**Hand-over after the visit to the city pools group**

They run 50 m public pools, and the night crew still brushes and vacuums the floors by hand. They want a corded robot that drives itself over the pool floor, scrubs it and vacuums it. Walls are not asked for. Plan for 2,000 robots a year.

What they need:

- A 50 x 25 m floor done in one night, six hours at most, in water up to 3 m deep. The power supply stands on the deck, halfway along a long side.
- At least 30 cubic metres of water an hour through the robot's own filter, which must hold dust down to 2 micron.
- Floors fall at up to 1:12 and in places break into a 1:3 slope. The robot must cross that crest without grounding.
- Chlorinated or salt water, and sun on the deck between runs.
- 24 V at the robot, drawing no more than 360 W. IP68.
- It goes through a 900 mm plant-room door nose-on and stands in a niche 500 mm deep and 600 mm high.
- No more than 25 kg without its cable, so that one person can carry it.
- Staff will lift it by hand, or haul it up by its cable, while it is still full of water. Each way must bear 490 N.
- Staff empty the filter without tools. A fitter changes a motor without opening anything sealed, and renews worn scrubbing parts at the poolside.

The maker is a pool-equipment firm that moulds plastics and assembles by hand at the bench. Its tool room will not keep left-hand and right-hand versions of the same mould.

The designer's answer:

**Six hours, a door and a crest**

The door gives me under 900 mm of width and the niche under 500 mm of length. I settle on 810 mm wide and 419 mm over the rollers. The floor is 1,250 m², so in six hours I must scrub at least 208 m² an hour, turns included.

The robot has to steer and hold a lane. One drive motor with full-width rollers would be lighter, but it can only go straight, and steering by water jets drifts in a pool with inlets running. So each side gets its own motor, and the rollers are split in the middle: four rollers on two fixed 12 mm axles of 316 stainless. A gyroscope holds the lane, and infrared sensors ahead and astern see the walls.

Each brush is 238 mm long, with 74 mm between the left and right ones. Lanes 238 mm apart therefore brush every strip, gap included. The gearmotor turns at 82 rpm. A 14-tooth pulley driving 20-tooth wheels gives 57 rpm, and on a 104 mm roller that is 18.8 m/min. Then 0.238 x 18.8 x 60 = 268 m² an hour, or 4.7 hours plus turns.

The crest sets the ground clearance. From 1:3 to 1:12 the floor bends by 13.7 degrees. With axles 315 mm apart, a crest midway rises about 157.5 x tan 6.8° = 19 mm between the rollers. The lowest edges of the bottom lids are at 19.5 mm, which is too close to trust. The drive belt therefore doubles as a track whose lower run hangs about 14 mm above a flat floor, and it touches first.

**Two identical halves**

One wide filter with one pump would save a motor. But the required 8.3 litres a second through one 69 mm propeller runs at 2.3 m/s and throws away about 22 W as jet. Two pumps at 1.2 m/s lose about 6 W together. Two filter housings also suit the rule on moulds: the left half is the right half turned 180 degrees about the vertical, so one housing, hood, lid and side cover serve both. Turning the hood also puts one wall sensor in front and one behind.

The housings bolt to a moulded centre plate and top piece. The housings are ABS with 3 mm walls, 217 mm tall and moulded over one core. At 1.5 degrees of draft each wall leans in by 5.7 mm over that height, so the steel plates and lock tabs get pads that stand upright. Parts in the sun (hoods, side covers, handle arms) are ASA.

**One belt a side**

A chain would need oil, and separate belts to front and rear would leave no lower run under the middle to ride over the crest. A single moulded TPU track, 27 mm wide, runs over the pulley, under two tension wheels and round both roller wheels. It is moulded 1.4% short, for about 140 N of tension. The tension axles are eccentrics of 4 mm throw, turned by a hexagon and clamped by an M6 screw. They also slacken the track for fitting.

The gearmotor is rated at 2.5 N m and can give 6 N m. The pulley would then pull 6/0.0236 = 254 N and leave the slack run about 140 − 127 = 13 N, so a tooth could jump if a brush jams. The drive boards therefore limit each motor to 1.2 A, which is 1.8 N m. The pulley pulls 76 N at most, and the slack run keeps about 140 − 38 = 102 N. The rollers still get 1.8 x 20/14 = 2.6 N m a side, which is 49 N of push at 52 mm radius. I estimate the submerged weight at about 66 N for the whole robot, or 33 N a side, so the rollers slip before the motors reach that limit.

The pulley's outer end runs in a plastic bush in the side plate, so the gearbox does not carry the belt pull on an overhang. Drive plates and side plates are 3 mm 316, laser cut, because 4,000 of each does not justify a press tool.

**Water through the bag**

Water enters each lid through two chimneys with flaps. The flow lifts the flaps, and their weight shuts them over the dirt. The water passes a microfibre bag, then a moulded screen that keeps the cloth off the pump, and leaves through the top. At 2,700 rpm a 48 mm pitch moves 2.16 m/s, or 7.8 l/s through each propeller without slip. The target needs 4.2 l/s each, 54% of that.

Four acetal tabs snap under the edge of each lid. As the robot leaves the water, bag and water put 140 N on each lid, 35 N a tab, on 4.5 mm of overlap. The same water pushes the housing's long walls outward, and the tabs with them, so four lugs on the lid stand outside those walls and hold them in.

**Dry parts**

Each motor sits in its own case behind two lip seals, with an O-ring at the joint. A plastic case would trap the motor's heat, so the drive cases and pump heads are die-cast aluminium, powder coated, with the motor bolted to metal that the water cools. Their lids and cans are ABS. One lid mould serves both drive units: the master lid is drilled for five sockets and the slave lid for one.

Motors, seals, bushes, sensors and plugs are bought. From its bend guard the floating cable runs unbroken to a plug on the master unit, and leads plugged at both ends go on to the slave and the pumps. The farthest pool corner is √(25² + 25²) = 35 m away, so 45 m of cable leaves slack for depth. Its 2.5 mm² cores have about 0.63 ohm there and back. They drop 4.5 V at the working 7.2 A, so the supply must be able to rise to 30 V.

**Lifting it**

The handle is a 40 x 1.5 mm aluminium tube between two arms. With 490 N in the middle of a 695 mm span, the bending moment is 85 N m and the stress 51 MPa, against the 170 MPa or so at which 6063-T6 yields. A foam core in the tube gives 0.68 litres of buoyancy high up, so the robot sinks on to its rollers. The cable's moulded bend guard sits in a split saddle, and a stainless collar under the saddle takes the pull from the cable's aramid core.

**Assembly and service**

Drive and pump units are built and leak-tested on the bench. Then:

1. Housings to the centre plate and top piece.
2. Drive plates, drive units and pumps.
3. Axles and rollers, tracks, tension wheels, side plates and covers.
4. Cable, hoods and handle.
5. Screens, then lids with their bags.

To change a motor, the fitter takes off the lid, the screen and the outlet grille, and the pump unit drops out after its plug and screws, still shut. A drive unit needs the side cover off too, and comes out the same way once the pump has made room for it. A brush is a split sleeve buttoned to its tube, so it changes with the roller in place.

**Check against the brief**

- Floor in six hours: 4.7 hours plus turns on paper; to be tested, since it depends on lane keeping. Alongside a wall the outer 130 mm goes unbrushed, so the robot must also meet side walls nose-on. Those passes are not in the 4.7 hours, and only 1.3 hours are left for them and the turns, so the route must be timed before release. Either way about 50 mm along every wall, where the rollers curve up from the floor, and about 130 mm square in each corner stay unbrushed; the pools group must be asked about that.
- 30 m³/h and 2 micron: to be tested.
- Crest: the lock tabs hang to 12 mm, and I estimate little more than 1 mm of room under them. To be tested. Traction lugs worn by as much would let them ground, so the hooks must be made shorter.
- Pool water and sun: to be tested. The die-cast aluminium relies on its coating, so a deep scratch will corrode. That stays open: the coating, or a more resistant alloy, must first be proved in salt water with the stainless screws in place.
- 360 W: with every motor at its limit, 8.9 A x 24 V = 214 W at the robot, met. The cable then loses another 8.9² x 0.63 = 50 W, which the supply must add.
- 24 V at the robot: met at the working 7.2 A, with the supply at 28.5 V; its full 30 V would cover 0.83 ohm. With the drives at 6 N m, or 4 A each, the whole robot would draw 14.5 A and the cable would drop 9 V, so even from 30 V the robot would see about 21 V and slow. With the drives limited to 1.2 A, the pumps to 3.2 A and 0.1 A for the electronics, it draws no more than 2.4 + 6.4 + 0.1 = 8.9 A. The cable then drops 5.6 V and leaves 24.4 V on paper. The voltage at the robot and the climb up the 1:3 slope must be tested at that limit, as swivel, plugs and warm copper add to the 0.63 ohm and only 0.04 ohm is to spare. IEC 60228 allows flexible 2.5 mm² cores 0.72 ohm over 90 m, which alone would leave 23.6 V, so thicker cores must be chosen.
- IP68 at 3 m: to be tested.
- Door and niche: met, at 810 mm wide (door 900), 419 mm long (niche 500) and 485 mm high with the handle up (niche 600).
- 25 kg: about 21 kg by estimate; to be weighed.
- 490 N on the handle: to be tested. The tube takes it at 51 MPa, but the ASA arms and the plate inserts in the ABS are not yet proved: the arms' stress and the inserts' hold must be worked out.
- 490 N on the cable: the collar bears on about 100 mm², or 4.9 MPa. A soft moulding could squeeze through the saddle at that and drop the robot, so the collar is a 3 mm ring of stainless steel, and the cable maker makes the aramid core fast to it. To be tested.
- Filter without tools, motors changed sealed, brushes at the poolside: met. Four tabs, sprung 5.6 mm outward by hand, free each lid, motor units come out shut, and brushes unbutton in place.
- No handed moulds: met, as both halves take the same mouldings.

One more weak spot: the water sensor sits 21 mm above the floor. It stops the robot on dry ground, but on a beach entry the propellers, 243 mm up, draw air long before that, so a beach entry is missed for now. The sensor belongs up by the outlets, 290 mm above the floor. A trial must show at what depth the propellers start to draw air, and then a seat and a way for the lead have to be worked out. The model still has the low sensor.

design.py (build123d, millimetres) builds the pieces and their assembly, and ends with product, the parts list, where each made piece names the folder of its shop programs. Its other words: bodies: what moves as one, the first standing still; joins: how the copies of a body hold; joints: a tree, each at 0 in the pose drawn; stops: copies that meet at the end of a range; couples: gears, screws, belts and cables; rolls: how it runs on the floor; cables: drawn only; order: each copy with the way it comes from, and how far; show: about six seconds of the product at work; along: threaded on before the wire is fixed; limbs: a latch, tab or flap that bends as part of its piece; carries: the load of its use; yearly: how many are made in a year; spec: the ratings, loads, sizes and flows of such a product; drives: what moves each axis. Part 1 of 4:

FILE: design.py
"""Double-width commercial pool cleaner. X across the width, Y along travel, Z up."""

import math
from functools import cache

from build123d import *
from build123d.topology import topo_explore_connected_faces


WALL, RIB = 3, 1.8  # mouldings
DRAFT, FINE, CAST = 1.5, 0.6, 2  # draft of walls; of ribs, posts and bores; of these in die castings
CORNER_R, CELL_R, ROOT_R = 1.5, 1.2, 0.8  # inside corners of mouldings: between walls; round ribbed cells; at bosses, ribs and thin walls
STOCK = 0.6  # on the diameter of moulded seats that are sized afterwards
CLEAR = {3: 3.4, 3.5: 4, 4: 4.5, 4.2: 4.8, 5: 5.5, 6: 6.6}  # clearance holes
INSERT = {4: (5, 4.7), 5: (6, 5.8)}  # heat-set inserts: hole, length
PILOT = {2.9: 2.3, 3.5: 2.8, 4.2: 3.3}  # for tapping screws
TAP_DRILL = {3: 2.5, 4: 3.3, 5: 4.2, 6: 5, 12: 10.5, 16: 14.5}
WASHER = {5: (5.3, 10, 1), 12: (13, 24, 2.5)}  # ISO 7089
CORD, GROOVE_W, GROOVE_H, FLANGE_T = 2.5, 3.3, 1.9, 4.2  # O-ring face seals
GROOVE_R, GROOVE_DRAFT = 0.5, 3  # the corners of their grooves; the draft of a die-cast one
SEAL_T = 5  # lip seals

# Rollers
AXLE_Y, AXLE_Z = 157.5, 52
AXLE_D = 12
AXLE_TAP, AXLE_DRILL = 13, 18  # M6 in the ends of axles and stand-offs
ROLLER_R = 52
SPACER_D, SPACER_T, END_PLAY = 26.5, 4.8, 1  # the spacer is recessed for the lip of the bush
ROLLER_X0, ROLLER_X1 = 12.5, 370.5
FLANGE_D, BARREL_D = 75, 61
HEX_AF, HEX_R, HEX_WALL, SPIGOT_L = 50, 6, 2.5, 20
HUB_D, BUSH_D, BUSH_L, BUSH_LIP = 20, 14, 12, 1  # flanged bush to ISO 3547
BRUSH_X, BRUSH_L, BRUSH_CORE_R = 37, 238, 30.5
FINS, FIN_SWEEP, FIN_ROOT, FIN_TIP = 20, 21, 2.8, 1.6
SLITS, SLIT_PITCH, SLIT_W, SLIT_R, FIN_WAVE = 6, 36, 3, 39, 1
SEAM_ANGLE, SEAM_W, BUTTONS, BUTTON_PITCH, BUTTON_X, BUTTON_D = 30, 1.5, 7, 34, 6.5, 4  # the brush is a mat, buttoned to its tube along both edges
FLOOD_D, FLOOD_PCD = 8, (35, 31)  # the rollers flood and drain through their inner and outer ends
RING_X, RING_W, RING_SEAT_D, RING_STOP_D, RING_NOSE = 286, 30, 70, 72, 3
LUGS, LUG_H, LUG_GAP, LUG_OVER = 11, 4, 9.5, 1.2
RING_KEYS, RING_KEY, RING_STRETCH = 4, (2.6, 3), 0.9
WHEEL_X = 333
END_RIBS, WHEEL_RIBS, PULLEY_RIBS, IDLER_RIBS = 6, 5, 7, 6

# Tracks
TRACK_X, TRACK_W, PITCH = 337, 27, 10.6
BAND_IN, BAND_OUT = 0.75, 1.75  # the band each side of its pitch line
TOOTH, TREAD = (4.6, 3, 2.2), (2.8, 1.8, 1.8)  # root, tip, height
WHEEL_TEETH = 20
TRACK_TEETH, TRACK_SHORT = 89, 1  # moulded so far inside its way round the wheels: 1.4% of stretch, about 140 N
PULLEY_TEETH, PULLEY_Z, PULLEY_FLANGE_D, JOURNAL_D = 14, 110, 54, 16
IDLER_D, IDLER_Y, IDLER_Z, IDLER_X, IDLER_W = 58.5, 60, 92, 336, 29
# The tension axles are eccentrics, drawn in the middle of their range: a pair takes up 23 mm of track. Each is turned by its hexagon and clamped by its screw.
IDLER_AXLE, IDLER_FLATS, IDLER_THROW, IDLER_SET = (25, 18), 22, 4, -45  # collar and journal; hexagon; eccentricity; where the screw lies
IDLER_SPIGOT, GUIDE_SLEEVE_D = (8.4, 1.8), 10
MIDDLE_D, MIDDLE_Z, MIDDLE_X, MIDDLE_W = 20, 30.4, 343, 20
MIDDLE_AXLE, MIDDLE_TAP, MIDDLE_DRILL = (10, 8), 9.5, 14
STANDOFF_D, STANDOFF_Y, STANDOFF_Z = 15, 52, 33
GUIDE_X, GUIDE_T, FINGER_Y, FINGER_W, FINGER_Z = 365.5, 5.5, 71, 8, 20

# Steel plates
PLATE_X, PLATE_T = 327, 3
PLATE_OUTLINE = [(68, 23.5), (74, 100), (62, 200), (44, 256)]  # half of it
PLATE_SCREWS, PLATE_PEG, PLATE_PEG_D = [(52, 130), (45, 215)], (56, 172), 5
PLATE_HOLE, PEG_HOLE, PEG_SLOT = 5.8, 5.1, 6.7  # ISO 273 coarse for M5; one peg locates the plate, the other clocks it in a slot
PLATE_WINDOW, PLATE_WINDOW_Z, CLINCH_HOLE = (76, 30, 12), 63, 8.7
SIDE_X, SIDE_T, SIDE_INSET, SIDE_EDGE_Z, EAR_R = 372, 3, 7, 56, 9

# Side covers
COVER_X, HALF_WIDTH, COVER_END_R, COVER_EDGE_R = 375, 405, 29, 5
COVER_TOP, COVER_REACH, COVER_SPAN = 152, 44, (148, 134)  # the flange over the track
CROWN_Z, CROWN_UP, CROWN_ALONG = 115, 600, 2000
NOTCH = (47, 29, 46)  # half widths and height
CAP_D, CAP_X = 46, 396
COVER_SCREW, COVER_SPACER_L, COVER_STUD_L, BEARING_CAP_H = (34, 124), 20, 10, 8.5

# Centre plate, water sensor and top piece
CENTRE_R, CENTRE_END_T, CENTRE_T, CENTRE_TAPER, CENTRE_FOOT = 36, 13, 21.5, (57, 121), 21
CENTRE_PAD = (52, 6, 1.5)
CENTRE_RIBS, SPINE_RIB_Z = (30, 90, 121), 135
SENSOR_SIZE, CLAMP_SIZE, SENSOR_SCREW_Z = (20, 24, 9), (13, 20, 9), 34
SPINE_HALF, SPINE_TOP = 181, 266
SPINE_WINDOW = (96, 62, 213)  # width, height, middle
TAIL_Y, GUARD_WAIST, GUARD_D, GUARD_FOOT, GUARD_COLLAR, GUARD_L = 16.5, 14, 18, 4, 3, 32  # the floating cable's moulded bend guard, held by its waist in a saddle, with a steel collar in its foot
SADDLE_W, SADDLE_T, SADDLE_SCREW, SADDLE_GAP = 40, 4, 14.5, 0.5
TIE_BOLTS, TIE_PAD_D, TIE_BOSS_D, TIE_NUT, DRIVER_HOLE = [(62, 40), (36, 160)], 14, 18, (10, 18), 9

# Bottom lids, flaps and lock tabs
BAY_X = 171
LID_W, LID_L, LID_R = 318, 202, 11
LID_Z, LID_EDGE_Z, LID_TOP, LID_FLAT = 20, 20.8, 23, (256, 164)  # high enough for the crest from a 1:3 slope to a 1:12 one
INLET_W, INLET_L, INLET_X, INLET_Y, INLET_FRAME = 122, 30, 66, 63.5, (150, 45, 0.5)
CHIMNEY_TOP, CHIMNEY_WALL = 65, 2.2
DRAIN_X, DRAIN_D, DIMPLE = 54, 3.5, (21, 10, 0.4)
FENCE_W, FENCE_L, FENCE_R, FENCE_TOP = 280, 185, 10, 33  # over its bead
ELASTIC_D, BEAD = 4, (4.6, 5.2, 6.4)  # the hem's cord lies under the bead: heights of its root, and of its tip's foot and top
LID_GUIDE_Y, LID_GUIDE_GAP, LID_GUIDE_T, LID_GUIDE_LANE, LID_PLAY = 28, 3.4, 2.4, 6, 0.3  # ribs that lead the lid in and keep the cord in its groove
LID_GUIDE_H, CORNER_GUIDE, RIM_LEAD = (12, 28), (55, 7, 22), 1.2  # upright and whole height; angle, inner radius and height in the corners; chamfer on the housing
WALL_LUG_X, WALL_LUG, WALL_LUG_LEAD, WALL_LUG_LANE = 58, (12, 8), (0.8, 3), 15  # lugs outside the housing's long walls: width and height; lead-in; the gap in the bead behind each
HINGE_Y, HINGE_Z, PIN_D, PIN_L, PIN_GRIP = 53, 38, 3, 12, 0.05
FLAP_W, FLAP_L, FLAP_HEEL, FLAP_T, KNUCKLE_D, KNUCKLE_L, FLAP_STOP = 119.6, 32.5, 7, 2, 7, 10.5, (18, 7)
TAB_X, TAB_W, HOOK_Y, HOOK_LIP_Y, TAB_GROOVE_X = 86, 36, 93.5, 103.5, 14.5
HOOK_LEAD, CATCH_ROOM = 35, 0.1  # the lead-in from the lid's way; the room over the catch, which the pump's suction takes up
TAB_Y, TAB_T, CATCH_Y, CATCH_PLAY = 99.4, 2.8, 98, (0.8, 1.8)  # the lid's edge is notched back to the catch, with flared sides
TAB_SCREW_Z, TAB_PEG_Z, TAB_TOP, PEG_D = 82, 94, 100, 4
TAB_ROOT_Z, TAB_BEND = 77, 5.6

# Filter housings and what they hold, all
BODY_W, BODY_L, BODY_R, ROOF_Z, ROOF_R = 312, 198, 16, 240, 8
DUCT_D, DUCT_TOP = 72, 278
GATE_X, GATE_W, GATE_H = 120, 11, 2.2  # the gate is trimmed on a land at the rim
PORT_X, PORT_Z, PORT_D = 14, 60, 20
VALVE_SIZE, VALVE_STUD_X, VALVE_STUD_Z = (62, 40, 1.5), 20, 79
GROMMET_Y, GROMMET_Z, GROMMET_HOLE, GROMMET_BORE = 22, 212, 28, 24  # the leads' plugs pass the hole
HUB_X, HUB_SIZE, HUB_SCREW_X, HUB_PITCH = -96, (56, 20, 14), 35, 14  # the distributor for the three sensors, under the roof
ROOF_RIB_Y, ROOF_TOOTH = 51, 11  # ribs that back the screen's flanges, each with a tooth inside its wall
TROUGH_Z, SCREEN_R, SCREEN_T, SCREEN_W, SCREEN_TOP, SCREEN_EDGE = 114, 54, 2, 274, 224, 76
SCREEN_SCREW, SCREEN_LEAN, SCREEN_BEND, SCREEN_RIBS, SCREEN_RIB = (110, 68), 2, 5, 9, (4, 5)
MESH, MESH_R, MESH_PITCH, MESH_COLUMNS, MESH_ROWS, MESH_Z = 11, 3, 16, 16, 9, 146
BAG_T, LOBE_Y, LOBE_Z, LOBE_R = 1, 72, 200, 9.5
WIRE_D, WIRE_X, WIRE_R, WIRE_DIP, SOCKET_H = 3, 132.5, 8, (24, 125), 12

# Hoods and outlets
HOOD_X0, HOOD_X1, HOOD_Z, HOOD_HALF = 13, 338.5, 96, 199
HOOD_TOP, HOOD_CROWN, HOOD_SHOULDER, HOOD_LEAN, HOOD_EDGE_R = 290, 900, 180, 4, 12
NOTCH_DEPTHS = (17.5, 10)  # of the notches in the outer and the inner end
VEE_DEPTH, VEE_FOOT, VEE_ANGLE = 4, 26, 15
VENT, VENT_X = (3, 36), (86, 93)  # slots that let the air out as it sinks
DISH_D, HOOD_SCREW, WELL_D, WELL_Z = 108, (112, 45), 12, 268
EYE_X, EYE_Z, EYE_Y, EYE_POD, EYE_D, EYE_SCREW = -106, 134, 200, (64, 168), 18, 17
GRILLE_D, GRILLE_VANES, GRILLE_RINGS, GRILLE_SCREW_R = 104, 12, (8.5, 18, 27.5), 46

# Drive units
CASE_X, CASE_DEPTH, CASE_R, CASE_H, CASE_CORNER = 314, 64, 35, 105, 15
CASE_FLANGE, CASE_SCREW_OUT, CASE_LID_T, DOME_D, DOME_H = 11.5, 7, 3.5, 52, 6
CASE_MOUNTS = [(x, y) for y in (36, 93) for x in (-14, 14)]
GEARBOX_D, GEARBOX_L, MOTOR_D, MOTOR_L, GEARBOX_PCD = 42, 42, 45, 22, 35
DRIVE_SHAFT_D, DRIVE_SHAFT_L, DRIVE_FLAT, DRIVE_SEAL_D, TOWER_D = 10, 50, 4, 19, 25
DRIVER_D, DRIVER_FLAT, DRIVER_PCD, DRIVER_Y, DRIVER_POST, BOARD_T = 56, 16, 46, 62, 8, 1.6
BRIDGE, HEAT_PAD = (9, -1.5), (18, 8.4)  # the motor's chip on its board; a soft pad behind it, squeezed against the case or the motor
CONTROL_SIZE, CONTROL_HOLES, CONTROL_POST = (60, 72), (50, 62), 9  # the controller stands on the master lid, and carries its sockets' contacts
PORTS = {"supply": (20.5, 43, 16), "right pump": (-20.5, 43, 16), "slave": (20.5, 69, 16), "left pump": (-20.5, 69, 16), "sensors": (0, 56, 12)}  # place and mounting thread of each socket
PORT_THREAD, PORT_CORD, PORT_GROOVE = 8, 1.5, (2, 1.15)  # each socket has an O-ring under its flange
CONNECTORS = {16: (12, 19, 14.5, 16, 33, 34), 12: (8, 14, 12, 10, 24, 26)}  # IEC 61076-2 M12 and M8: coupling thread, flats, height; the angled plug's diameter, height and tail
CAST_THREAD = {3: (5.5, 7.5), 4: (10, 12.5)}  # blind holes in the castings: tapped and drilled depth

# Pump units
HEAD_Z, HEAD_T, HEAD_D, LEG_PCD, LEG_D = 196.5, 3.5, 100, 90, 8.8
CAN_D, CAN_DEPTH, CAN_PORT_X, BOARD_SPACER = 70, 100, -18, (8, 6)  # the board hangs under the motor on spacers: length, thread
PUMP_MOTOR_D, PUMP_MOTOR_L, PUMP_PCD, PUMP_SHAFT_D, PUMP_FLAT, PUMP_SEAL_D = 57, 54, 38, 8, 3.2, 16
PROP_Z, PROP_D, PROP_HUB_D, PROP_H, PROP_SOCKET = 243, 69, 13.5, 20, 16
BLADES, BLADE_SPAN, BLADE_PITCH = 3, 96, 48

# Handle
PIVOT_Z, HANDLE_R, GRIP_D, GRIP_WALL, GRIP_DRAIN, FLOAT_L = 236, 225, 40, 1.5, (324, 5), 636
ARM_X, ARM_T, ARM_HUB_R, ARM_END_R, ARM_NECK, SOCKET_L = 344, 24, 17, 24, 14, 14
ARM_RIBS, ARM_RIB_Y, ARM_RIB_PITCH, ARM_RIB_ANGLE = 6, 37, 30, 40
PIVOT_D, PIVOT_FOOT, PIVOT_NECK_D, FRICTION_GAP = 12, (26, 6), 15, 2.4
HOOK_WIRE, HOOK_EYES, HOOK_L, HOOK_TILT, ROPE_Y = 5, (10.5, 6.5), 28, 62, 82


def tan(degrees):
    return math.tan(math.radians(degrees))


def polar(r, degrees):
    return r * math.cos(math.radians(degrees)), r * math.sin(math.radians(degrees))


def ring_of(d, count, start=0):
    return [polar(d / 2, start + 360 * k / count) for k in range(count)]


def spaced(count, pitch):
    return [(k - (count - 1) / 2) * pitch for k in range(count)]


def both(x, y):
    return [(x, y), (-x, y)]


def corners(x, y):
    return both(x, y) + both(x, -y)


def root(f, low, high):
    for _ in range(50):
        middle = (low + high) / 2
        low, high = (middle, high) if f(middle) * f(low) > 0 else (low, middle)
    return low


def inner_x(z):
    """The inside of a housing's end wall at height z, from the housing's middle."""
    return BODY_W / 2 - WALL - (z - LID_TOP) * tan(DRAFT)


def inner_y(z):
    return BODY_L / 2 - WALL - (z - LID_TOP) * tan(DRAFT)


def seat_x(z):
    """The upright washer seat that is let into that wall."""
    return inner_x(z - 7)


def mount_x(z):
    """The face of the pad under a drive unit's screw."""
    return inner_x(z - 7) + WALL + 0.3


def runs(circles, closed=False):
    """The straights (heading, start, end) of a band that is led round circles (x, y, r); r > 0 turns left."""
    out = []
    for (x0, y0, r0), (x1, y1, r1) in zip(circles, circles[1:] + circles[:closed]):
        heading = math.atan2(y1 - y0, x1 - x0) - math.asin((r1 - r0) / math.hypot(x1 - x0, y1 - y0))
        right = Vector(math.sin(heading), -math.cos(heading))
        out.append((heading, Vector(x0, y0) + right * r0, Vector(x1, y1) + right * r1))
    return out


def turn_of(before, after, r):
    return math.copysign((after - before) * math.copysign(1, r) % math.tau, r)


def course(circles, aside=0.0, closed=False):
    """That band's line, moved aside to its right."""
    straights, edges = runs(circles, closed), []
    right = lambda heading: Vector(math.sin(heading), -math.cos(heading))
    for k, (heading, start, end) in enumerate(straights):
        edges.append(Edge.make_line(start + right(heading) * aside, end + right(heading) * aside))
        if closed or k + 1 < len(straights):
            x, y, r = circles[(k + 1) % len(circles)]
            turn = turn_of(heading, straights[(k + 1) % len(straights)][0], r)
            edges.append(Edge.make_three_point_arc(*(Vector(x, y) + right(heading + turn * f) * (r + aside) for f in (0, 0.5, 1))))
    return edges


def mirrored(circles):
    return circles + [(-x, y, r) for x, y, r in circles[::-1] if x]


# Sizes that follow from those above
PLATE_FACE = PLATE_X + PLATE_T
WHEEL_R, PULLEY_R = (teeth * PITCH / math.tau for teeth in (WHEEL_TEETH, PULLEY_TEETH))
TRACK_PATH = mirrored([(AXLE_Y, AXLE_Z, WHEEL_R - TRACK_SHORT), (IDLER_Y, IDLER_Z, TRACK_SHORT - IDLER_D / 2 - BAND_OUT - TREAD[2]), (0, PULLEY_Z, PULLEY_R - TRACK_SHORT)])
TUBE_X0, TUBE_X1 = ROLLER_X0 + WALL, WHEEL_X
ARCH_R = root(lambda r: math.hypot(AXLE_Y, AXLE_Z - COVER_TOP + r) + COVER_END_R - r, COVER_TOP, 1000)
ARCH_Z = COVER_TOP - ARCH_R
HEM_Y = FENCE_L / 2 + BAG_T / 2
BAG_PATH = mirrored([(HEM_Y, LID_TOP, 0), (HEM_Y - 20, FENCE_TOP, 20), (LOBE_Y, LOBE_Z, LOBE_R), (0, TROUGH_Z, LOBE_R - LOBE_Y)])
SCREEN_SIDE = SCREEN_R + SCREEN_LEAN
FLANGE_ENDS = [(y, SCREEN_TOP - SCREEN_T / 2 + (y - SCREEN_SCREW[1]) * tan(FINE)) for y in (SCREEN_EDGE, SCREEN_SIDE + SCREEN_BEND)]
SCREEN_PATH = mirrored([(*FLANGE_ENDS[0], 0), (FLANGE_ENDS[1][0], FLANGE_ENDS[1][1] - SCREEN_BEND, SCREEN_BEND), (0, TROUGH_Z, -SCREEN_R)])
WIRE_TOP = LOBE_Z + LOBE_R - BAG_T / 2 - WIRE_D / 2
WIRE_PATH = mirrored([(WIRE_X, LID_TOP, 0), (WIRE_X - WIRE_R, WIRE_TOP - WIRE_R, WIRE_R), (WIRE_DIP[0] + WIRE_R, WIRE_TOP - WIRE_R, WIRE_R), (0, WIRE_DIP[1], -WIRE_DIP[0])])
MOUTH_Z = LID_Z - INLET_FRAME[2]
CASE_FLOOR, CASE_RIM = -WALL, -CASE_DEPTH
CENTRE_TOP = AXLE_Z + CENTRE_R
TENSION_SCREW = IDLER_Y + polar(IDLER_THROW, IDLER_SET)[0], IDLER_Z + polar(IDLER_THROW, IDLER_SET)[1]
SADDLE_Z = SPINE_WINDOW[2] + SPINE_WINDOW[1] / 2
SADDLE_H = SPINE_TOP - SADDLE_Z
GRIP_HALF = ARM_X + ARM_T - WALL - ROOT_R  # the tube ends clear of the radius in each socket
GRIP_SEAT = GRIP_D / 2 + WALL - 0.8
FLOAT_D = GRIP_D - 2 * GRIP_WALL - 0.2
PIVOT_END = ARM_X + ARM_T + FRICTION_GAP


def flap_gap(angle, along, up, side):
    """How far a point of the flap is from the chimney's outer (1) or inner (-1) wall."""
    point = Vector(along, up).rotate(Axis.Z, angle)
    return INLET_L / 2 - (HINGE_Z + point.Y - MOUTH_Z) * tan(FINE) - side * (HINGE_Y + point.X - INLET_Y)


FLAP_SHUT = root(lambda angle: flap_gap(angle, FLAP_L, -KNUCKLE_D / 2, 1) - 0.02, 20, 80)
FLAP_OPEN = root(lambda angle: flap_gap(angle, FLAP_STOP[0] - RIB / 2, FLAP_STOP[1], -1), 50, 100)


# Outlines and features

def rounded(width, length, r=0.0, at=(0, 0)):
    with BuildSketch() as sketch, Locations(at):
        RectangleRounded(width, length, r) if r else Rectangle(width, length)
    return sketch.sketch


def outline(points, r=0.0):
    area = sum(a[0] * b[1] - a[1] * b[0] for a, b in zip(points, points[1:] + points[:1]))
    with BuildSketch() as sketch:
        Polygon(*(points if area > 0 else points[::-1]), align=None)
        if r:
            fillet(sketch.vertices(), r)
    return sketch.sketch


def symmetric(half):
    return half + [(-x, y) for x, y in half[::-1] if x]


def hexagon(flats, r=0.0):
    return outline(ring_of(flats / math.cos(math.pi / 6), 6), r)


def looped(circles, aside=0.0):
    return Face(Wire(course(circles, aside, True)))


def strip(circles, thickness):
    """The section of a sheet that follows an open path."""
    left, right = course(circles, -thickness / 2), course(circles, thickness / 2)
    return Face(Wire([*left, Edge.make_line(left[-1] @ 1, right[-1] @ 1), *right[::-1], Edge.make_line(right[0] @ 0, left[0] @ 0)]))


def flatted(d, flat, count=1):
    with BuildSketch() as sketch:
        Circle(d / 2)
        with PolarLocations(flat + d / 2, count):
            Rectangle(d, d, mode=Mode.SUBTRACT)
    return sketch.sketch


def rod(d, z0, z1, draft=0.0, mode=Mode.ADD):
    """A round feature at each current location: d across at z0, narrowing by the draft toward z1."""
    plane, height = Plane((0, 0, z0), x_dir=(1, 0, 0), z_dir=(0, 0, z1 - z0)), abs(z1 - z0)
    add(Solid.make_cone(d / 2, d / 2 - height * tan(draft), height, plane) if draft else Solid.make_cylinder(d / 2, height, plane), mode=mode)


def bore(d, z0, z1, draft=0.0):
    rod(d, z0, z1, draft, Mode.SUBTRACT)


def cored(d, z0, z1):
    """A drafted hole that opens at z0 and is d across at z1."""
    bore(d + 2 * abs(z1 - z0) * tan(FINE), z0, z1, FINE)


def pilot(screw, z0, z1):
    """A drafted hole for a tapping screw, open at z0 and true to size half way."""
    bore(PILOT[screw] + abs(z1 - z0) * tan(FINE), z0, z1, FINE)


def prism(sketch, z0, z1, draft=0.0, mode=Mode.ADD):
    """The sketch extruded from z0 to z1 at each current location, narrowing by the draft."""
    solids = []
    for face in sketch.faces():
        face, way = face if face.normal_at().Z > 0 else -face, Vector(0, 0, abs(z1 - z0))
        solid = Solid.extrude_taper(face, way, draft) if draft else Solid.extrude(face, way)
        solids.append((solid if z1 > z0 else solid.mirror(Plane.XY)).moved(Pos(0, 0, z0)))
    add(solids, mode=mode)


def pocket(sketch, z0, z1, draft=0.0):
    prism(sketch, z0, z1, draft, Mode.SUBTRACT)


def rim_and_floor(sketch, z0, z1, rim, floor):
    """A flat piece that is cored out from z1, down to a floor."""
    prism(sketch, z0, z1, FINE)
    pocket(Face(sketch.face().outer_wire().offset_2d(-rim)), z1, z0 + floor, FINE)


def turned(points, mode=Mode.ADD):
    """A profile (radius, z) revolved about Z at each current location."""
    add(Solid.revolve(Face(Wire.make_polygon([(r, 0, z) for r, z in points])), 360, Axis.Z), mode=mode)


def collar(inside, outside, z0, z1, mode=Mode.ADD, draft=FINE):
    """A ring wall, drafted on both faces toward z1."""
    lean = abs(z1 - z0) * tan(draft)
    turned([(inside / 2, z0), (outside / 2, z0), (outside / 2 - lean, z1), (inside / 2 + lean, z1)], mode)


def spokes(count, r0, r1, z0, z1, start=0):
    with PolarLocations((r0 + r1) / 2, count, start):
        prism(rounded(r1 - r0, RIB), z0, z1, FINE)


def inside_corners(builder, where=lambda edge: True):
    """Of the edges that pass that test, those where two faces meet in a sharp inside corner."""
    def notch(edge):
        one, *_, other = [Face(face).normal_at(edge @ 0.5) for face in topo_explore_connected_faces(edge)] * 2
        return one.get_angle(other) > 30 and builder.solid().is_inside(edge @ 0.5 + (one - other) * 0.05)
    return builder.edges().filter_by(where).filter_by(notch)


def floor_corners(builder, z):
    return inside_corners(builder, lambda edge: all(abs((edge @ t).Z - z) < 0.01 for t in (0, 0.5, 1)))


def upright_corners(builder):
    return inside_corners(builder, lambda edge: abs((edge % 0.5).Z) > 0.9)


def tapped(size, z0, way, thread, drilled):
    """A blind tapped hole from the face at z0."""
    r, core = size / 2, TAP_DRILL[size] / 2
    turned([(a, z0 + way * b) for a, b in ((0, 0), (r, 0), (r, thread), (core, thread), (core, drilled - core * tan(20)), (0, drilled))], Mode.SUBTRACT)


def end_wall(side):
    """Frames with their Z out through a housing's end wall or long wall, and their Y up."""
    return Plane((0, 0, 0), x_dir=(0, side, 0), z_dir=(side, 0, 0)).location


def long_wall(side):
    return Plane((0, 0, 0), x_dir=(-side, 0, 0), z_dir=(0, side, 0)).location


def on(frame, points):
    return [frame * Pos(*point) for point in points]


# Rollers. Z runs outward along the axle.

def make_roller_axle():
    with BuildPart() as axle:
        rod(AXLE_D, -SIDE_X, SIDE_X)
        for way in (1, -1):
            tapped(6, -way * SIDE_X, way, AXLE_TAP, AXLE_DRILL)
    return axle.part


def make_axle_spacer():
    with BuildPart() as spacer:
        rod(SPACER_D, 0, SPACER_T, FINE)
        bore(AXLE_D + 0.4, 0, SPACER_T)
        bore(AXLE_D + 9, 0, END_PLAY)
    return spacer.part


def buttons():
    """Across the seam and along the roller, from the brush's middle."""
    return [point for z in spaced(BUTTONS, BUTTON_PITCH) for point in both(BUTTON_X, z)]


BUTTON_FACE = Pos(0, HEX_AF / 2, BRUSH_X + BRUSH_L / 2 - TUBE_X0) * Rot(-90, 0, 0)


def make_wheel_tube():
    with BuildPart() as tube:
        prism(hexagon(HEX_AF, HEX_R), 0, TUBE_X1 - TUBE_X0)
        pocket(hexagon(HEX_AF - 2 * HEX_WALL, HEX_R - HEX_WALL), 0, TUBE_X1 - TUBE_X0)
        with Locations(on(BUTTON_FACE, buttons())):
            bore(BUTTON_D, 0, -HEX_WALL)
    return tube.part


def hex_spigot(z0, way):
    flats = HEX_AF - 2 * HEX_WALL - 0.1
    prism(hexagon(flats, HEX_R - HEX_WALL), z0, z0 + way * SPIGOT_L, FINE)
    pocket(hexagon(flats - 4, 2), z0 + way * SPIGOT_L, z0, FINE)


@cache
def tube_end_moulding():
    with BuildPart() as end:
        rod(FLANGE_D, 0, WALL)
        collar(BARREL_D - 4.6, BARREL_D + 0.2, WALL, BRUSH_X - ROLLER_X0)
        fillet(floor_corners(end, WALL).sort_by(SortBy.RADIUS)[-1], CORNER_R)
        hex_spigot(WALL, 1)
        rod(HUB_D, WALL, BUSH_L, FINE)
        spokes(END_RIBS, HUB_D / 2 - 1, HEX_AF / 2 - HEX_WALL - 1, WALL, BUSH_L - 2, 30)
        cells = end.faces().filter_by_position(Axis.Z, WALL - 0.01, WALL + 0.01).filter_by(lambda face: not face.inner_wires())
        fillet(cells.edges() + upright_corners(end), ROOT_R)  # the sawn tube's seat keeps its square corners, which the cement fills
        bore(BUSH_D - STOCK, BUSH_L, 0, FINE)
        with Locations(ring_of(FLOOD_PCD[0], END_RIBS)):
            bore(FLOOD_D, 0, WALL)
    return end.part


def make_tube_end():
    with BuildPart() as end:
        add(tube_end_moulding())
        bore(BUSH_D, 0, BUSH_L)
    return end.part


def toothed_rim(teeth, z0, z1, rim):
    """A rim with grooves for the track's teeth, the first of them on +X."""
    tip, (wide, narrow, deep) = teeth * PITCH / math.tau - BAND_IN, TOOTH
    lean = (z1 - z0) * tan(FINE)
    floor = tip - deep - 0.15 - lean
    turned([(floor + lean - rim, z0), (tip, z0), (tip - lean, z1), (floor + 2 * lean - rim, z1)])
    groove = [(floor, narrow / 2 + 0.2 + lean), (floor + 2 * deep, wide - narrow / 2 + 0.2 + lean)]
    with PolarLocations(0, teeth):
        pocket(outline(groove + [(x, -y) for x, y in groove[::-1]]), z1, z0, FINE)
    return floor + lean - rim


WHEEL_TOP = ROLLER_X1 - WHEEL_X


def wheel_floods():
    return ring_of(FLOOD_PCD[1], WHEEL_RIBS, 180 / WHEEL_TEETH + 180 / WHEEL_RIBS)


@cache
def track_wheel_moulding():
    top, seat, foot = WHEEL_TOP, RING_X + RING_W - WHEEL_X, RING_X - WHEEL_X
    with BuildPart() as wheel:
        inside = toothed_rim(WHEEL_TEETH, WALL, top - WALL, 2)
        rod(FLANGE_D, 0, WALL)
        rod(HUB_D + 0.6, WALL, top, FINE)
        spokes(WHEEL_RIBS, HUB_D / 2 - 1, inside + 1, WALL, top - WALL - 4, 180 / WHEEL_TEETH)
        rod(RING_STOP_D, 0, seat, FINE)
        rod(RING_SEAT_D + 0.6, seat, foot - RING_NOSE, FINE)
        fillet(wheel.edges().sort_by(Axis.Z)[0], 1.4)
        with PolarLocations(RING_SEAT_D / 2 - 0.5, RING_KEYS):
            prism(rounded(*RING_KEY), seat, foot, FINE)
        bore(RING_SEAT_D - 4.4, foot - RING_NOSE, 0, FINE)
        hex_spigot(0, -1)
        bore(BUSH_D - STOCK, top, 0, FINE)
        with Locations(wheel_floods()):
            bore(FLOOD_D, 0, WALL)
    return wheel.part


def make_track_wheel():
    with BuildPart() as wheel:
        add(track_wheel_moulding())
        bore(BUSH_D, WHEEL_TOP, WHEEL_TOP - BUSH_L)
    return wheel.part


def make_wheel_flange():
    inside = 2 * (WHEEL_R - BAND_IN - TOOTH[2] - 2)
    with BuildPart() as flange:
        rod(FLANGE_D, 0, WALL)
        fillet(flange.edges().sort_by(Axis.Z)[-1], 1.2)
        collar(inside - 4, inside, 0, -3)
        bore(HUB_D + 0.1, 0, WALL)
        with Locations(wheel_floods()):
            bore(FLOOD_D, 0, WALL)
    return flange.part


def fin():
    """One swept fin, from the core to the tip."""
    spine = [(BRUSH_CORE_R - 1, 0, FIN_ROOT), (ROLLER_R, FIN_SWEEP, FIN_TIP)]
    front, back = ([polar(r, angle + way * math.degrees(0.6 * thick / r)) for r, angle, thick in spine] for way in (-1, 1))
    return outline(front + back[::-1])


def fin_edge():
    """The fins' free edge (radius, z): bands that slope up and down in turn, parted by slits."""
    points, half = [(ROLLER_R - FIN_WAVE, -BRUSH_L / 2)], SLIT_W / 2
    for k, z in enumerate(spaced(SLITS, SLIT_PITCH)):
        tip = ROLLER_R - FIN_WAVE * (k % 2)
        side = [(tip, half + 1), (tip - 1, half), (SLIT_R + 1, half), (SLIT_R, half - 1)]
        points += [(r, z - w) for r, w in side] + [(r, z + w) for r, w in side[::-1]]
    return points + [(ROLLER_R, BRUSH_L / 2)]


def make_brush():
    """A mat that is wrapped round the tube and buttoned to it, so that it is changed on the robot."""
    with BuildPart() as brush:
        with BuildSketch():
            Circle(BRUSH_CORE_R)
            with PolarLocations(0, FINS):
                add(fin())
            add(hexagon(HEX_AF - 0.3, HEX_R), mode=Mode.SUBTRACT)  # stretched over the tube
            with PolarLocations(BRUSH_CORE_R - 3, 1, SEAM_ANGLE):
                Rectangle(7, SEAM_W, mode=Mode.SUBTRACT)
        extrude(amount=BRUSH_L / 2, both=True)
        turned([*fin_edge(), (ROLLER_R + 2, BRUSH_L / 2), (ROLLER_R + 2, -BRUSH_L / 2)], Mode.SUBTRACT)
        with Locations(on(Rot(0, 0, SEAM_ANGLE) * end_wall(1) * Pos(0, 0, HEX_AF / 2), buttons())):
            turned([(0, 0), (BUTTON_D / 2, 0), (BUTTON_D / 2, -HEX_WALL), (BUTTON_D / 2 + 0.8, -HEX_WALL), (1, -HEX_WALL - 2.6), (0, -HEX_WALL - 2.6)])
    return brush.part


def make_traction_ring():
    seat, base, half = RING_SEAT_D / 2 - RING_STRETCH, ROLLER_R - LUG_H, RING_W / 2  # stretched over its seat
    with BuildPart() as ring:
        side = [(seat, half), (seat + 4, half), (seat + 4.5, 5), (base - 4.5, 5), (base - 4, half), (base, half), (ROLLER_R - 1, half - 1.5), (ROLLER_R, half - 3)]
        turned(side + [(r, -z) for r, z in side[::-1]])
        with PolarLocations(0, LUGS, 180 / LUGS):
            pocket(outline([(base + 0.3, -LUG_GAP / 2 + 1.5), (ROLLER_R + 2, -LUG_GAP / 2 - 0.8), (ROLLER_R + 2, LUG_GAP / 2 + 0.8), (base + 0.3, LUG_GAP / 2 - 1.5)], 1), -half, half)
            for way in (1, -1):
                pocket(rounded(LUG_H + 4, LUG_GAP - 3, 0, (base - 1, 0)), way * half, way * (half - LUG_OVER))
        with PolarLocations(RING_SEAT_D / 2 - 0.5, RING_KEYS):
            pocket(rounded(*RING_KEY), -half, half)
    return ring.part


# Track drive. X runs along travel, Y up, Z outward.

@cache
def track_teeth():
    """Where each tooth sits on the pitch line and its heading; the first is on top of the pulley."""
    edges = course(TRACK_PATH, closed=True)
    length = sum(edge.length for edge in edges)
    places = []
    first = sum(edge.length for edge in edges[:3]) + edges[3].length / 2
    for k in range(TRACK_TEETH):
        along = (first + k * length / TRACK_TEETH) % length
        for edge in edges:
            if along <= edge.length:
                way = edge % (along / edge.length)
                places.append((edge @ (along / edge.length), math.degrees(math.atan2(way.Y, way.X))))
                break
            along -= edge.length
    return places


def wheel_phase(y):
    """The turn that brings a track wheel's groove under a tooth."""
    point = max((place for place, _ in track_teeth()), key=lambda place: place.X * y)
    return math.degrees(math.atan2(point.Y - AXLE_Z, point.X - y))


def make_track():
    with BuildPart() as track:
        with BuildSketch():
            add(looped(TRACK_PATH, BAND_OUT))
            add(looped(TRACK_PATH, -BAND_IN), mode=Mode.SUBTRACT)
            with Locations([Pos(place) * Rot(0, 0, heading) for place, heading in track_teeth()]):
                for (wide, narrow, high), face, way in ((TOOTH, BAND_IN, 1), (TREAD, BAND_OUT, -1)):
                    add(outline(symmetric([(wide / 2 + 0.15, way * (face - 0.4)), (narrow / 2, way * (face + high))])))
        extrude(amount=TRACK_W)
    return track.part


PULLEY_FACE, PULLEY_END = TRACK_X + TRACK_W + 1 - WHEEL_X, SIDE_X + 7 - WHEEL_X
PULLEY_FOOT = PLATE_FACE + 0.4 - WHEEL_X
PULLEY_BORE, PULLEY_FLAT = DRIVE_SHAFT_D + 0.1, DRIVE_FLAT + 0.05  # it slides on the shaft's two flats, and is shut in between the plates


@cache
def pulley_moulding():
    with BuildPart() as pulley:
        inside = toothed_rim(PULLEY_TEETH, WALL, PULLEY_FACE, 1.5)
        rod(PULLEY_FLANGE_D, 0, WALL)
        rod(JOURNAL_D + 0.8, WALL, PULLEY_FACE, FINE)
        rod(JOURNAL_D, PULLEY_FACE, PULLEY_END, FINE)
        chamfer(pulley.edges().sort_by(Axis.Z)[-1], 0.6)
        rod(JOURNAL_D, 0, PULLEY_FOOT, FINE)
        spokes(PULLEY_RIBS, JOURNAL_D / 2 - 1, inside + 1, WALL, PULLEY_FACE - 1, 180 / PULLEY_TEETH)
        cells = upright_corners(pulley).filter_by(lambda edge: math.hypot(edge.center().X, edge.center().Y) < inside + 1)
        fillet(floor_corners(pulley, WALL) + cells, RIB / 2)
        for mouth in (PULLEY_FOOT, PULLEY_END):
            pocket(flatted(PULLEY_BORE - STOCK / 2, PULLEY_FLAT - STOCK / 4, 2), mouth, PULLEY_END / 2, FINE)
    return pulley.part


def make_drive_pulley():
    with BuildPart() as pulley:
        add(pulley_moulding())
        pocket(flatted(PULLEY_BORE, PULLEY_FLAT, 2), PULLEY_FOOT, PULLEY_END)
    return pulley.part


def make_pulley_flange():
    with BuildPart() as flange:
        rod(PULLEY_FLANGE_D, 0, 2.5)
        rod(JOURNAL_D + 6, 2.5, SIDE_X - BUSH_LIP - 0.4 - WHEEL_X - PULLEY_FACE, FINE)
        bore(JOURNAL_D - 0.1, 0, 6, FINE)  # pressed on the journal; the pulley bearing keeps it there
    return flange.part


def make_bearing_cap():
    with BuildPart() as cap:
        rod(JOURNAL_D + 8, 0, BEARING_CAP_H, DRAFT)
        fillet(cap.edges().sort_by(Axis.Z)[-1], 2)
        bore(JOURNAL_D + 2, 0, 6)  # pressed on the bearing; the side cover keeps it there
    return cap.part


def free_wheel(d, width, axle, rim, count):
    """A crowned wheel with a web in its middle plane."""
    with BuildPart() as wheel:
        collar(d - 2 * rim, d, 0, width / 2)
        collar(axle + 0.2, axle + 0.2 + 2 * rim, 0, width / 2)
        turned([(axle / 2 + 1, 0), (d / 2 - 1, 0), (d / 2 - 1, rim / 2), (axle / 2 + 1, rim / 2)])
        if count:
            spokes(count, axle / 2 + 1, d / 2 - 1, 0, width / 2 - 1)
            fillet(floor_corners(wheel, rim / 2) + upright_corners(wheel), rim / 2)
        mirror(about=Plane.XY)
    return wheel.part


def make_tension_wheel():
    return free_wheel(IDLER_D, IDLER_W - 0.1, IDLER_AXLE[1], 2.6, IDLER_RIBS)


def make_middle_wheel():
    return free_wheel(MIDDLE_D, MIDDLE_W - 0.6, MIDDLE_AXLE[1], 1.8, 0)


def stepped(steps, edge=0.5):
    """The profile (radius, z) of a shaft whose steps (diameter, end) follow from z = 0, its corners chamfered."""
    points, start = [], 0
    for k, (d, end) in enumerate(steps):
        r, before, after = d / 2, steps[k - 1][0] if k else 0, steps[k + 1][0] if k + 1 < len(steps) else 0
        points += [(r - edge, start), (r, start + edge)] if d > before else [(r, start)]
        points += [(r, end - edge), (r - edge, end)] if d > after else [(r, end)]
        start = end
    return points


STANDOFF_STEPS = [(STANDOFF_D, SIDE_X - PLATE_FACE)]
TENSION_STEPS = [(d, x - PLATE_FACE + IDLER_SPIGOT[1]) for d, x in zip(IDLER_AXLE, (IDLER_X - 0.2, GUIDE_X))]
MIDDLE_STEPS = list(zip(MIDDLE_AXLE, (MIDDLE_X - PLATE_FACE, MIDDLE_X + MIDDLE_W - PLATE_FACE)))
PIVOT_STEPS = [PIVOT_FOOT, (PIVOT_NECK_D, ARM_X - WASHER[12][2] - PLATE_FACE), (PIVOT_D, PIVOT_END - PLATE_FACE)]


def tapped_shaft(steps, size, thread, drilled):
    length = steps[-1][1]
    with BuildPart() as shaft:
        turned([(0, 0), *stepped(steps, 0.3), (0, length)])
        tapped(size, 0, 1, thread, drilled)
        tapped(size, length, -1, thread, drilled)
    return shaft.part


def make_stand_off():
    return tapped_shaft(STANDOFF_STEPS, 6, AXLE_TAP, AXLE_DRILL)


def make_tension_axle():
    """The journal is on Z; the spigot and the screw's hole lie beside it, on +X."""
    (spigot, foot), length = IDLER_SPIGOT, TENSION_STEPS[-1][1]
    with BuildPart() as axle:
        turned([(0, 0), *stepped(TENSION_STEPS, 0.3), (0, length)])
        prism(hexagon(IDLER_FLATS), foot, length, mode=Mode.INTERSECT)
        with Locations((IDLER_THROW, 0)):
            rod(spigot, 0, foot)
            bore(CLEAR[6], 0, length)
    return axle.part


def make_middle_axle():
    return tapped_shaft(MIDDLE_STEPS, 5, MIDDLE_TAP, MIDDLE_DRILL)


def make_track_guide():
    near, far, eye = FINGER_Y - FINGER_W / 2, FINGER_Y + FINGER_W / 2, IDLER_Z + 12
    half = [(24, 58), (near, 72), (near, FINGER_Z), (far, FINGER_Z), (far, eye), (IDLER_Y - 14, eye), (24, 76)]
    with BuildPart() as guide:
        rim_and_floor(outline(symmetric(half), 3), 0, GUIDE_T, 2, 2.5)
        with Locations(both(*TENSION_SCREW)):
            rod(GUIDE_SLEEVE_D + 6, 2, SIDE_X - GUIDE_X - 0.1, FINE)
            cored(GUIDE_SLEEVE_D + 0.2, SIDE_X - GUIDE_X, 0)  # steel sleeves take the clamping force
    return guide.part


def make_drive_plate():
    with BuildPart() as plate:
        with BuildSketch():
            add(outline(symmetric(PLATE_OUTLINE), 10))
            with Locations((0, PULLEY_Z)):
                Circle(DRIVE_SHAFT_D / 2 + 1, mode=Mode.SUBTRACT)
            with Locations([(x, PULLEY_Z + y) for x, y in CASE_MOUNTS]):
                Circle(6, mode=Mode.SUBTRACT)
            with Locations([point for screw in PLATE_SCREWS for point in both(*screw)]):
                Circle(PLATE_HOLE / 2, mode=Mode.SUBTRACT)
            near, far = both(*PLATE_PEG)
            with Locations(near):
                Circle(PEG_HOLE / 2, mode=Mode.SUBTRACT)
            with Locations(far):
                SlotOverall(PEG_SLOT, PEG_HOLE, mode=Mode.SUBTRACT)
            with Locations(both(STANDOFF_Y, STANDOFF_Z)):
                Circle(3, mode=Mode.SUBTRACT)  # M6 clinch studs
            with Locations((0, MIDDLE_Z)):
                Circle(2.5, mode=Mode.SUBTRACT)  # M5 clinch stud
            with Locations((0, PIVOT_Z), *both(*TENSION_SCREW)):
                Circle(CLINCH_HOLE / 2, mode=Mode.SUBTRACT)  # M6 clinch nuts
            add(rounded(*PLATE_WINDOW, (0, PLATE_WINDOW_Z)), mode=Mode.SUBTRACT)
        extrude(amount=PLATE_T)
    return plate.part


def arch(inset):
    """The side's outline: an arc over both axles, round ends and a straight foot."""
    end, top = COVER_END_R - inset, ARCH_R - inset
    angle = math.degrees(math.atan2(AXLE_Z - ARCH_Z, AXLE_Y))
    x, y, _ = Vector(0, ARCH_Z) + Vector(polar(top, angle))
    with BuildSketch() as sketch:
        with BuildLine():
            Line((-AXLE_Y, AXLE_Z - end), (AXLE_Y, AXLE_Z - end))
            ThreePointArc((AXLE_Y, AXLE_Z - end), (AXLE_Y + end, AXLE_Z), (x, y))
            ThreePointArc((x, y), (0, ARCH_Z + top), (-x, y))
            ThreePointArc((-x, y), (-AXLE_Y - end, AXLE_Z), (-AXLE_Y, AXLE_Z - end))
        make_face()
    return sketch.sketch


def make_side_plate():
    foot = AXLE_Z - COVER_END_R + SIDE_INSET
    with BuildPart() as plate:
        with BuildSketch() as sketch:
            add(arch(SIDE_INSET))
            add(outline(symmetric([(AXLE_Y - 12, foot - 1), (AXLE_Y - 42, SIDE_EDGE_Z)])), mode=Mode.SUBTRACT)
            with Locations(both(STANDOFF_Y, STANDOFF_Z + EAR_R + 6)):
                SlotCenterToCenter(2 * EAR_R + 12, 2 * EAR_R, rotation=90)
            fillet([v for v in sketch.vertices() if abs(v.Y - SIDE_EDGE_Z) < 0.01 or abs(v.Y - foot) < 0.01 and abs(v.X) < AXLE_Y - 1], 8)
            with Locations(both(AXLE_Y, AXLE_Z) + both(STANDOFF_Y, STANDOFF_Z) + both(*TENSION_SCREW)):
                Circle(CLEAR[6] / 2, mode=Mode.SUBTRACT)
            with Locations((0, PULLEY_Z)):
                Circle(JOURNAL_D / 2 + 1, mode=Mode.SUBTRACT)
            with Locations(both(*COVER_SCREW)):
                Circle(CLEAR[4] / 2, mode=Mode.SUBTRACT)
        extrude(amount=SIDE_T)
    return plate.part


def cover_outline(inset):
    wide, narrow, high = NOTCH
    foot = AXLE_Z - COVER_END_R
    with BuildSketch() as sketch:
        add(arch(inset))
        slope = (wide - narrow) / (high - foot)
        shift = inset * math.hypot(1, slope)
        add(outline(symmetric([(wide + shift + 5 * slope, foot - 5), (narrow + shift - inset * slope, high + inset)])), mode=Mode.SUBTRACT)
        fillet([v for v in sketch.vertices() if abs(v.X) < AXLE_Y / 2 and v.Y > foot + 10], 16 + inset)
        fillet([v for v in sketch.vertices() if abs(v.X) < AXLE_Y / 2 and v.Y < foot + 5], 9 - inset)
    return sketch.sketch


@cache
def cover_body(inset):
    """The side cover as a solid, or the room inside it."""
    face = HALF_WIDTH - COVER_X
    with BuildPart() as body:
        prism(cover_outline(inset - COVER_REACH * tan(1)), -COVER_REACH, face + 1, 1)
        with BuildSketch(Plane.XZ.offset(-CROWN_Z)):
            with BuildLine():
                crown = CenterArc((0, face - CROWN_ALONG), CROWN_ALONG - inset, 83, 14)
                Polyline(crown @ 1, ((crown @ 1).X, 2 * face), ((crown @ 0).X, 2 * face), crown @ 0)
            make_face()
        turn = Axis((0, CROWN_Z, face - CROWN_UP), (1, 0, 0))
        add(Solid.revolve(body.pending_faces.pop().rotate(turn, -12), 24, turn), mode=Mode.SUBTRACT)
        fillet(body.faces().sort_by(Axis.Z)[-1].edges(), COVER_EDGE_R - inset)
        with Locations(both(AXLE_Y, AXLE_Z)):
            rod(CAP_D + 5 - 2 * inset, CAP_X - COVER_X - 9 - inset, CAP_X - COVER_X - inset, 15)
        with Locations(both(*COVER_SCREW)):
            bore(11 + 2 * inset, face + 1, SIDE_X + SIDE_T + COVER_SPACER_L - COVER_X + WALL - inset, DRAFT)
    return body.part


def make_side_cover():
    with BuildPart() as cover:
        add(cover_body(0))
        add(cover_body(WALL), mode=Mode.SUBTRACT)
        with Locations((0, AXLE_Z / 2, -COVER_REACH / 2)):
            Box(4 * AXLE_Y, 2 * AXLE_Z, COVER_REACH, mode=Mode.SUBTRACT)
        for way in (1, -1):
            with BuildSketch(Plane.XZ):
                add(outline([(way * COVER_SPAN[0], 0), (way * COVER_SPAN[1], -COVER_REACH), (way * 2 * AXLE_Y, -COVER_REACH), (way * 2 * AXLE_Y, 0)]))
            extrude(amount=-COVER_TOP, mode=Mode.SUBTRACT)
        with Locations(both(AXLE_Y, AXLE_Z)):
            collar(13, 17.5, CAP_X - COVER_X - WALL / 2, 0)  # round the axle screws
        with Locations((0, PULLEY_Z)):
            collar(JOURNAL_D - 4, JOURNAL_D + 0.5, HALF_WIDTH - COVER_X - WALL / 2, BEARING_CAP_H + 0.5)  # over the bearing cap
        with Locations(both(*COVER_SCREW)):
            bore(CLEAR[4], COVER_SPACER_L, COVER_SPACER_L + WALL)
    return cover.part


# Centre plate and its top piece

def tie_boss():
    """Half of a boss that holds a coupling nut, with a recess that locates the housing's pad."""
    flats, length = TIE_NUT
    rod(TIE_BOSS_D, 0, CENTRE_T / 2, FINE)
    bore(TIE_PAD_D, CENTRE_T / 2, length / 2)
    pocket(hexagon(flats + length * tan(FINE)), length / 2, 0, FINE)

def make_centre_plate():
    half, foot, (near, far) = CENTRE_T / 2, CENTRE_FOOT, CENTRE_TAPER
    height, middle = CENTRE_TOP - foot, (CENTRE_TOP + foot) / 2
    with BuildPart() as plate:
        prism(rounded(2 * (AXLE_Y + CENTRE_R), height, height / 2 - 0.5, (0, middle)), 0, half, FINE)
        pocket(rounded(2 * (AXLE_Y + CENTRE_R - WALL), height - 2 * WALL, height / 2 - WALL - 0.5, (0, middle)), half, WALL / 2, FINE)
        with Locations([point for x in CENTRE_RIBS for point in both(x, middle)]):
            prism(rounded(RIB, height - WALL), 0, half - 1, FINE)
        fillet(floor_corners(plate, WALL / 2) + upright_corners(plate), CELL_R)
        with Locations(both(AXLE_Y, AXLE_Z)):
            rod(AXLE_D + 7, 0, half, FINE)
            cored(AXLE_D + 0.2, half, 0)
        with Locations(both(*TIE_BOLTS[0])):
            tie_boss()
        fillet(floor_corners(plate, WALL / 2), ROOT_R)
        mirror(about=Plane.XY)
        with BuildSketch(Plane.XZ):
            side = [(near, half), (far, CENTRE_END_T / 2), (AXLE_Y + CENTRE_R + 1, CENTRE_END_T / 2)]
            add(outline(symmetric([(x, -z) for x, z in side] + side[::-1])))
        extrude(amount=-2 * AXLE_Z, mode=Mode.INTERSECT)
        with Locations(both(CENTRE_PAD[0], foot)):
            prism(rounded(CENTRE_PAD[1], 2 * CENTRE_PAD[2], 1), 0, half, FINE)
        pocket(rounded(SENSOR_SIZE[0] + 0.6, 10, 0, (0, foot)), -half, -WALL / 2, FINE)
        pocket(rounded(CLAMP_SIZE[0] + 0.6, 10, 0, (0, foot)), half, WALL / 2, FINE)
        with Locations((0, SENSOR_SCREW_Z)):
            bore(CLEAR[3], -WALL, WALL)
    return plate.part


def make_sensor_clamp():
    width, height, thick = CLAMP_SIZE
    middle = (0, CENTRE_FOOT + height / 2 - SENSOR_SCREW_Z)
    with BuildPart() as clamp:
        prism(rounded(width, height, 1, middle), 0, thick, FINE)
        pocket(rounded(width - 4, height - 4, 1, middle), thick, WALL, FINE)
        bore(CLEAR[3], 0, WALL)
    return clamp.part


def dome(half, top, foot, inset):
    """The section along travel that the hoods and the top piece share."""
    low = foot - 30
    lean = lambda z: half - inset / math.cos(math.radians(HOOD_LEAN)) - (z - foot) * tan(HOOD_LEAN)
    with BuildSketch() as sketch:
        add(outline(symmetric([(lean(low), low), (lean(top - inset), top - inset)])))
        fillet(sketch.vertices().group_by(Axis.Y)[-1], HOOD_SHOULDER - HOOD_HALF + half - inset)
    return sketch.sketch


def spine_outline(inset):
    foot = CENTRE_TOP + 0.5
    with BuildSketch() as sketch:
        add(dome(SPINE_HALF, SPINE_TOP, foot, inset))
        add(rounded(4 * SPINE_HALF, foot + inset, 0, (0, (foot + inset) / 2)), mode=Mode.SUBTRACT)
        fillet([v for v in sketch.vertices() if v.Y < foot + inset + 0.1], 5 - inset)
    return sketch.sketch


SADDLE = Pos(TAIL_Y, SADDLE_Z + SADDLE_H / 2)
ALONG_CABLE = Rot(-90, 0, 0)


def saddle_half(z0, way):
    """One half of the cable's saddle, from its split face: a flange and a half shell."""
    prism(rounded(SADDLE_W, SADDLE_H), z0, z0 + way * SADDLE_T, FINE)
    with Locations(ALONG_CABLE * Rot(0, 0, 90 * way)):
        prism(flatted(GUARD_WAIST + 2 * WALL + 1, -z0), -SADDLE_H / 2, SADDLE_H / 2)
    prism(rounded(SADDLE_W, SADDLE_H), z0, way * CENTRE_T, FINE, Mode.INTERSECT)


def make_top_piece():
    half, (width, height, middle) = CENTRE_T / 2, SPINE_WINDOW
    with BuildPart() as saddle:
        saddle_half(0, -1)
        with Locations(both(SADDLE_SCREW, 0)):
            rod(8.5, 0, -half, FINE)
    with BuildPart() as top:
        prism(spine_outline(0), 0, half, FINE)
        pocket(spine_outline(WALL), half, WALL / 2, FINE)
        prism(rounded(width + 2 * WALL, height + 2 * WALL, 8 + WALL, (0, middle)), 0, half, FINE)
        pocket(rounded(width + 2 * half * tan(FINE), height + 2 * half * tan(FINE), 8, (0, middle)), half, 0, FINE)
        fillet(floor_corners(top, WALL / 2), CORNER_R)
        with Locations(both(*TIE_BOLTS[1])):
            tie_boss()
        prism(rounded(2 * SPINE_HALF - 26, RIB, 0, (0, SPINE_RIB_Z)), 0, half - 2, FINE)
        fillet(floor_corners(top, WALL / 2), ROOT_R)
        mirror(about=Plane.XY)
        with Locations(SADDLE):
            add(saddle.part)
            pocket(rounded(SADDLE_W + 1, SADDLE_H + 2), half, 0, FINE)
        with Locations(SADDLE * ALONG_CABLE):
            bore(GUARD_WAIST, -SADDLE_H, SADDLE_H)
        with Locations(on(SADDLE, both(SADDLE_SCREW, 0))):
            pilot(4.2, -half, 0)
    return top.part


def make_cable_clamp():
    """Z = 0 is the cable's middle plane."""
    with BuildPart() as clamp:
        saddle_half(SADDLE_GAP, 1)
        with Locations(ALONG_CABLE):
            bore(GUARD_WAIST, -SADDLE_H, SADDLE_H)
        with Locations(both(SADDLE_SCREW, 0)):
            cored(CLEAR[4.2], SADDLE_GAP + SADDLE_T, SADDLE_GAP)
    return clamp.part


# Filter housing and hood. Z is up; the origin is on the floor under the pump.

@cache
def housing_body(inset):
    with BuildPart() as body:
        prism(rounded(BODY_W - 2 * inset, BODY_L - 2 * inset, BODY_R - inset), LID_TOP, ROOF_Z - inset, DRAFT)
        fillet(body.edges().group_by(Axis.Z)[-1], ROOF_R - inset)
    return body.part


def wall_holes():
    """A housing's walls, each with its pairs of holes (across, height, diameter, pad, face of the pad, seat of a screw's head)."""
    plate = PLATE_X - BAY_X
    outer = [(y, z, INSERT[5][0], 13, plate, 0) for y, z in PLATE_SCREWS] + [(*PLATE_PEG, 0, PLATE_PEG_D + 0.2, plate + PLATE_T - 0.3, 0), (*TENSION_SCREW, 12.5, 18, plate, 0)]
    outer += [(y, z, DRIVER_HOLE, DRIVER_HOLE + 6, plate, 0) for y, z in TIE_BOLTS]  # a straight driver reaches the tie bolts; the drive plate then shuts these
    outer += [(y, PULLEY_Z + z, CLEAR[4], 11, mount_x(PULLEY_Z + z), 0) for y, z in CASE_MOUNTS if y > 0] + [(0, PULLEY_Z, TOWER_D + 0.3, 0, 0, 0)]
    inner = [(y, z, CLEAR[6], TIE_PAD_D, BAY_X - TIE_NUT[1] / 2, seat_x(z)) for y, z in TIE_BOLTS] + [(GROMMET_Y, GROMMET_Z, GROMMET_HOLE, 0, 0, 0)]
    front = [(TAB_X, TAB_SCREW_Z, INSERT[4][0], 11, TAB_Y, 0), (TAB_X, TAB_PEG_Z, PEG_D + 0.2, 10, TAB_Y, 0)]
    front += [(PORT_X, PORT_Z, PORT_D, 0, 0, 0), (VALVE_STUD_X, VALVE_STUD_Z, PEG_D, 0, 0, 0)]
    return [([end_wall(1)], inner_x, outer), ([end_wall(-1)], inner_x, inner), ([long_wall(1), long_wall(-1)], inner_y, front)]


def cored_post(d, top, screw):
    """A post on the roof for a tapping screw, cored from below."""
    rod(d + 1, ROOF_Z - 1, top, 1)
    pilot(screw, top, top - 13)
    bore(d - 4, ROOF_Z - WALL, top - 13 - 2, FINE)


def wall_hole(d, inside, pad, mode=Mode.SUBTRACT):
    """A hole through a wall; through a pad it is drafted, unless it takes an insert."""
    draft = FINE if pad and d not in (hole for hole, _ in INSERT.values()) else 0
    if d:
        rod(d + 2 * 5 * WALL * tan(draft), inside + 5 * WALL, inside - 1, draft, mode)


def roof_ribs():
    """Over each hoop of the screen: they take its lift, and their teeth its push inward."""
    ceiling, hoops = ROOF_Z - WALL, spaced(SCREEN_RIBS, 2 * MESH_PITCH)
    for reach, foot in ((SCREEN_SCREW[1], SCREEN_TOP), (SCREEN_SIDE - SCREEN_T / 2 - 0.1, SCREEN_TOP - ROOF_TOOTH)):
        with Locations([(x, way * (ROOF_RIB_Y + reach) / 2) for x in hoops for way in (1, -1)]):
            prism(rounded(RIB + 0.2, reach - ROOF_RIB_Y), ceiling, foot, FINE)


def hub_screws():
    return [(HUB_X + x, 0) for x in (HUB_SCREW_X, -HUB_SCREW_X)]


def make_housing():
    ceiling = ROOF_Z - WALL
    with BuildPart() as housing:
        add(housing_body(0))
        add(housing_body(WALL), mode=Mode.SUBTRACT)
        pocket(rounded(BODY_W - 2 * (WALL - RIM_LEAD), BODY_L - 2 * (WALL - RIM_LEAD), BODY_R - WALL + RIM_LEAD), LID_TOP, LID_TOP + 3 * RIM_LEAD, 30)
        prism(rounded(GATE_W + 1, 2, 0, (GATE_X, TAB_Y - 1)), LID_TOP, LID_TOP + GATE_H + 0.3, FINE)
        roof_ribs()
        rod(DUCT_D + 2 * WALL, ROOF_Z, DUCT_TOP, FINE)
        fillet(floor_corners(housing, ROOF_Z), CELL_R)
        turned([(0, ceiling), (DUCT_D / 2 + 2.5, ceiling), (DUCT_D / 2, ROOF_Z + 1), (DUCT_D / 2 - 0.4, DUCT_TOP), (0, DUCT_TOP)], Mode.SUBTRACT)
        with Locations(ring_of(LEG_PCD, 4, 45)):
            bore(CLEAR[4], ceiling, ROOF_Z)
        with Locations(corners(*HOOD_SCREW)):
            cored_post(9, WELL_Z - WALL, 4.2)
        with Locations(both(GRILLE_SCREW_R, 0)):
            cored_post(8, DUCT_TOP - WALL, 3.5)
        with Locations(corners(*SCREEN_SCREW) + hub_screws()):
            rod(8, ceiling, SCREEN_TOP, FINE)
            pilot(3.5, SCREEN_TOP, ceiling)
        for frames, inside, holes in wall_holes():
            for across, z, d, pad, face, seat in holes:
                with Locations([frame * Pos(x, z) for frame in frames for x in sorted({across, -across})]):
                    if pad:
                        rod(pad, inside(z) + WALL / 2, face, 1)
                    if seat:
                        pocket(rounded(pad, pad + 4, 0, (0, -2)), seat - WALL, seat)
                    wall_hole(d, inside(z), pad)
    return housing.part
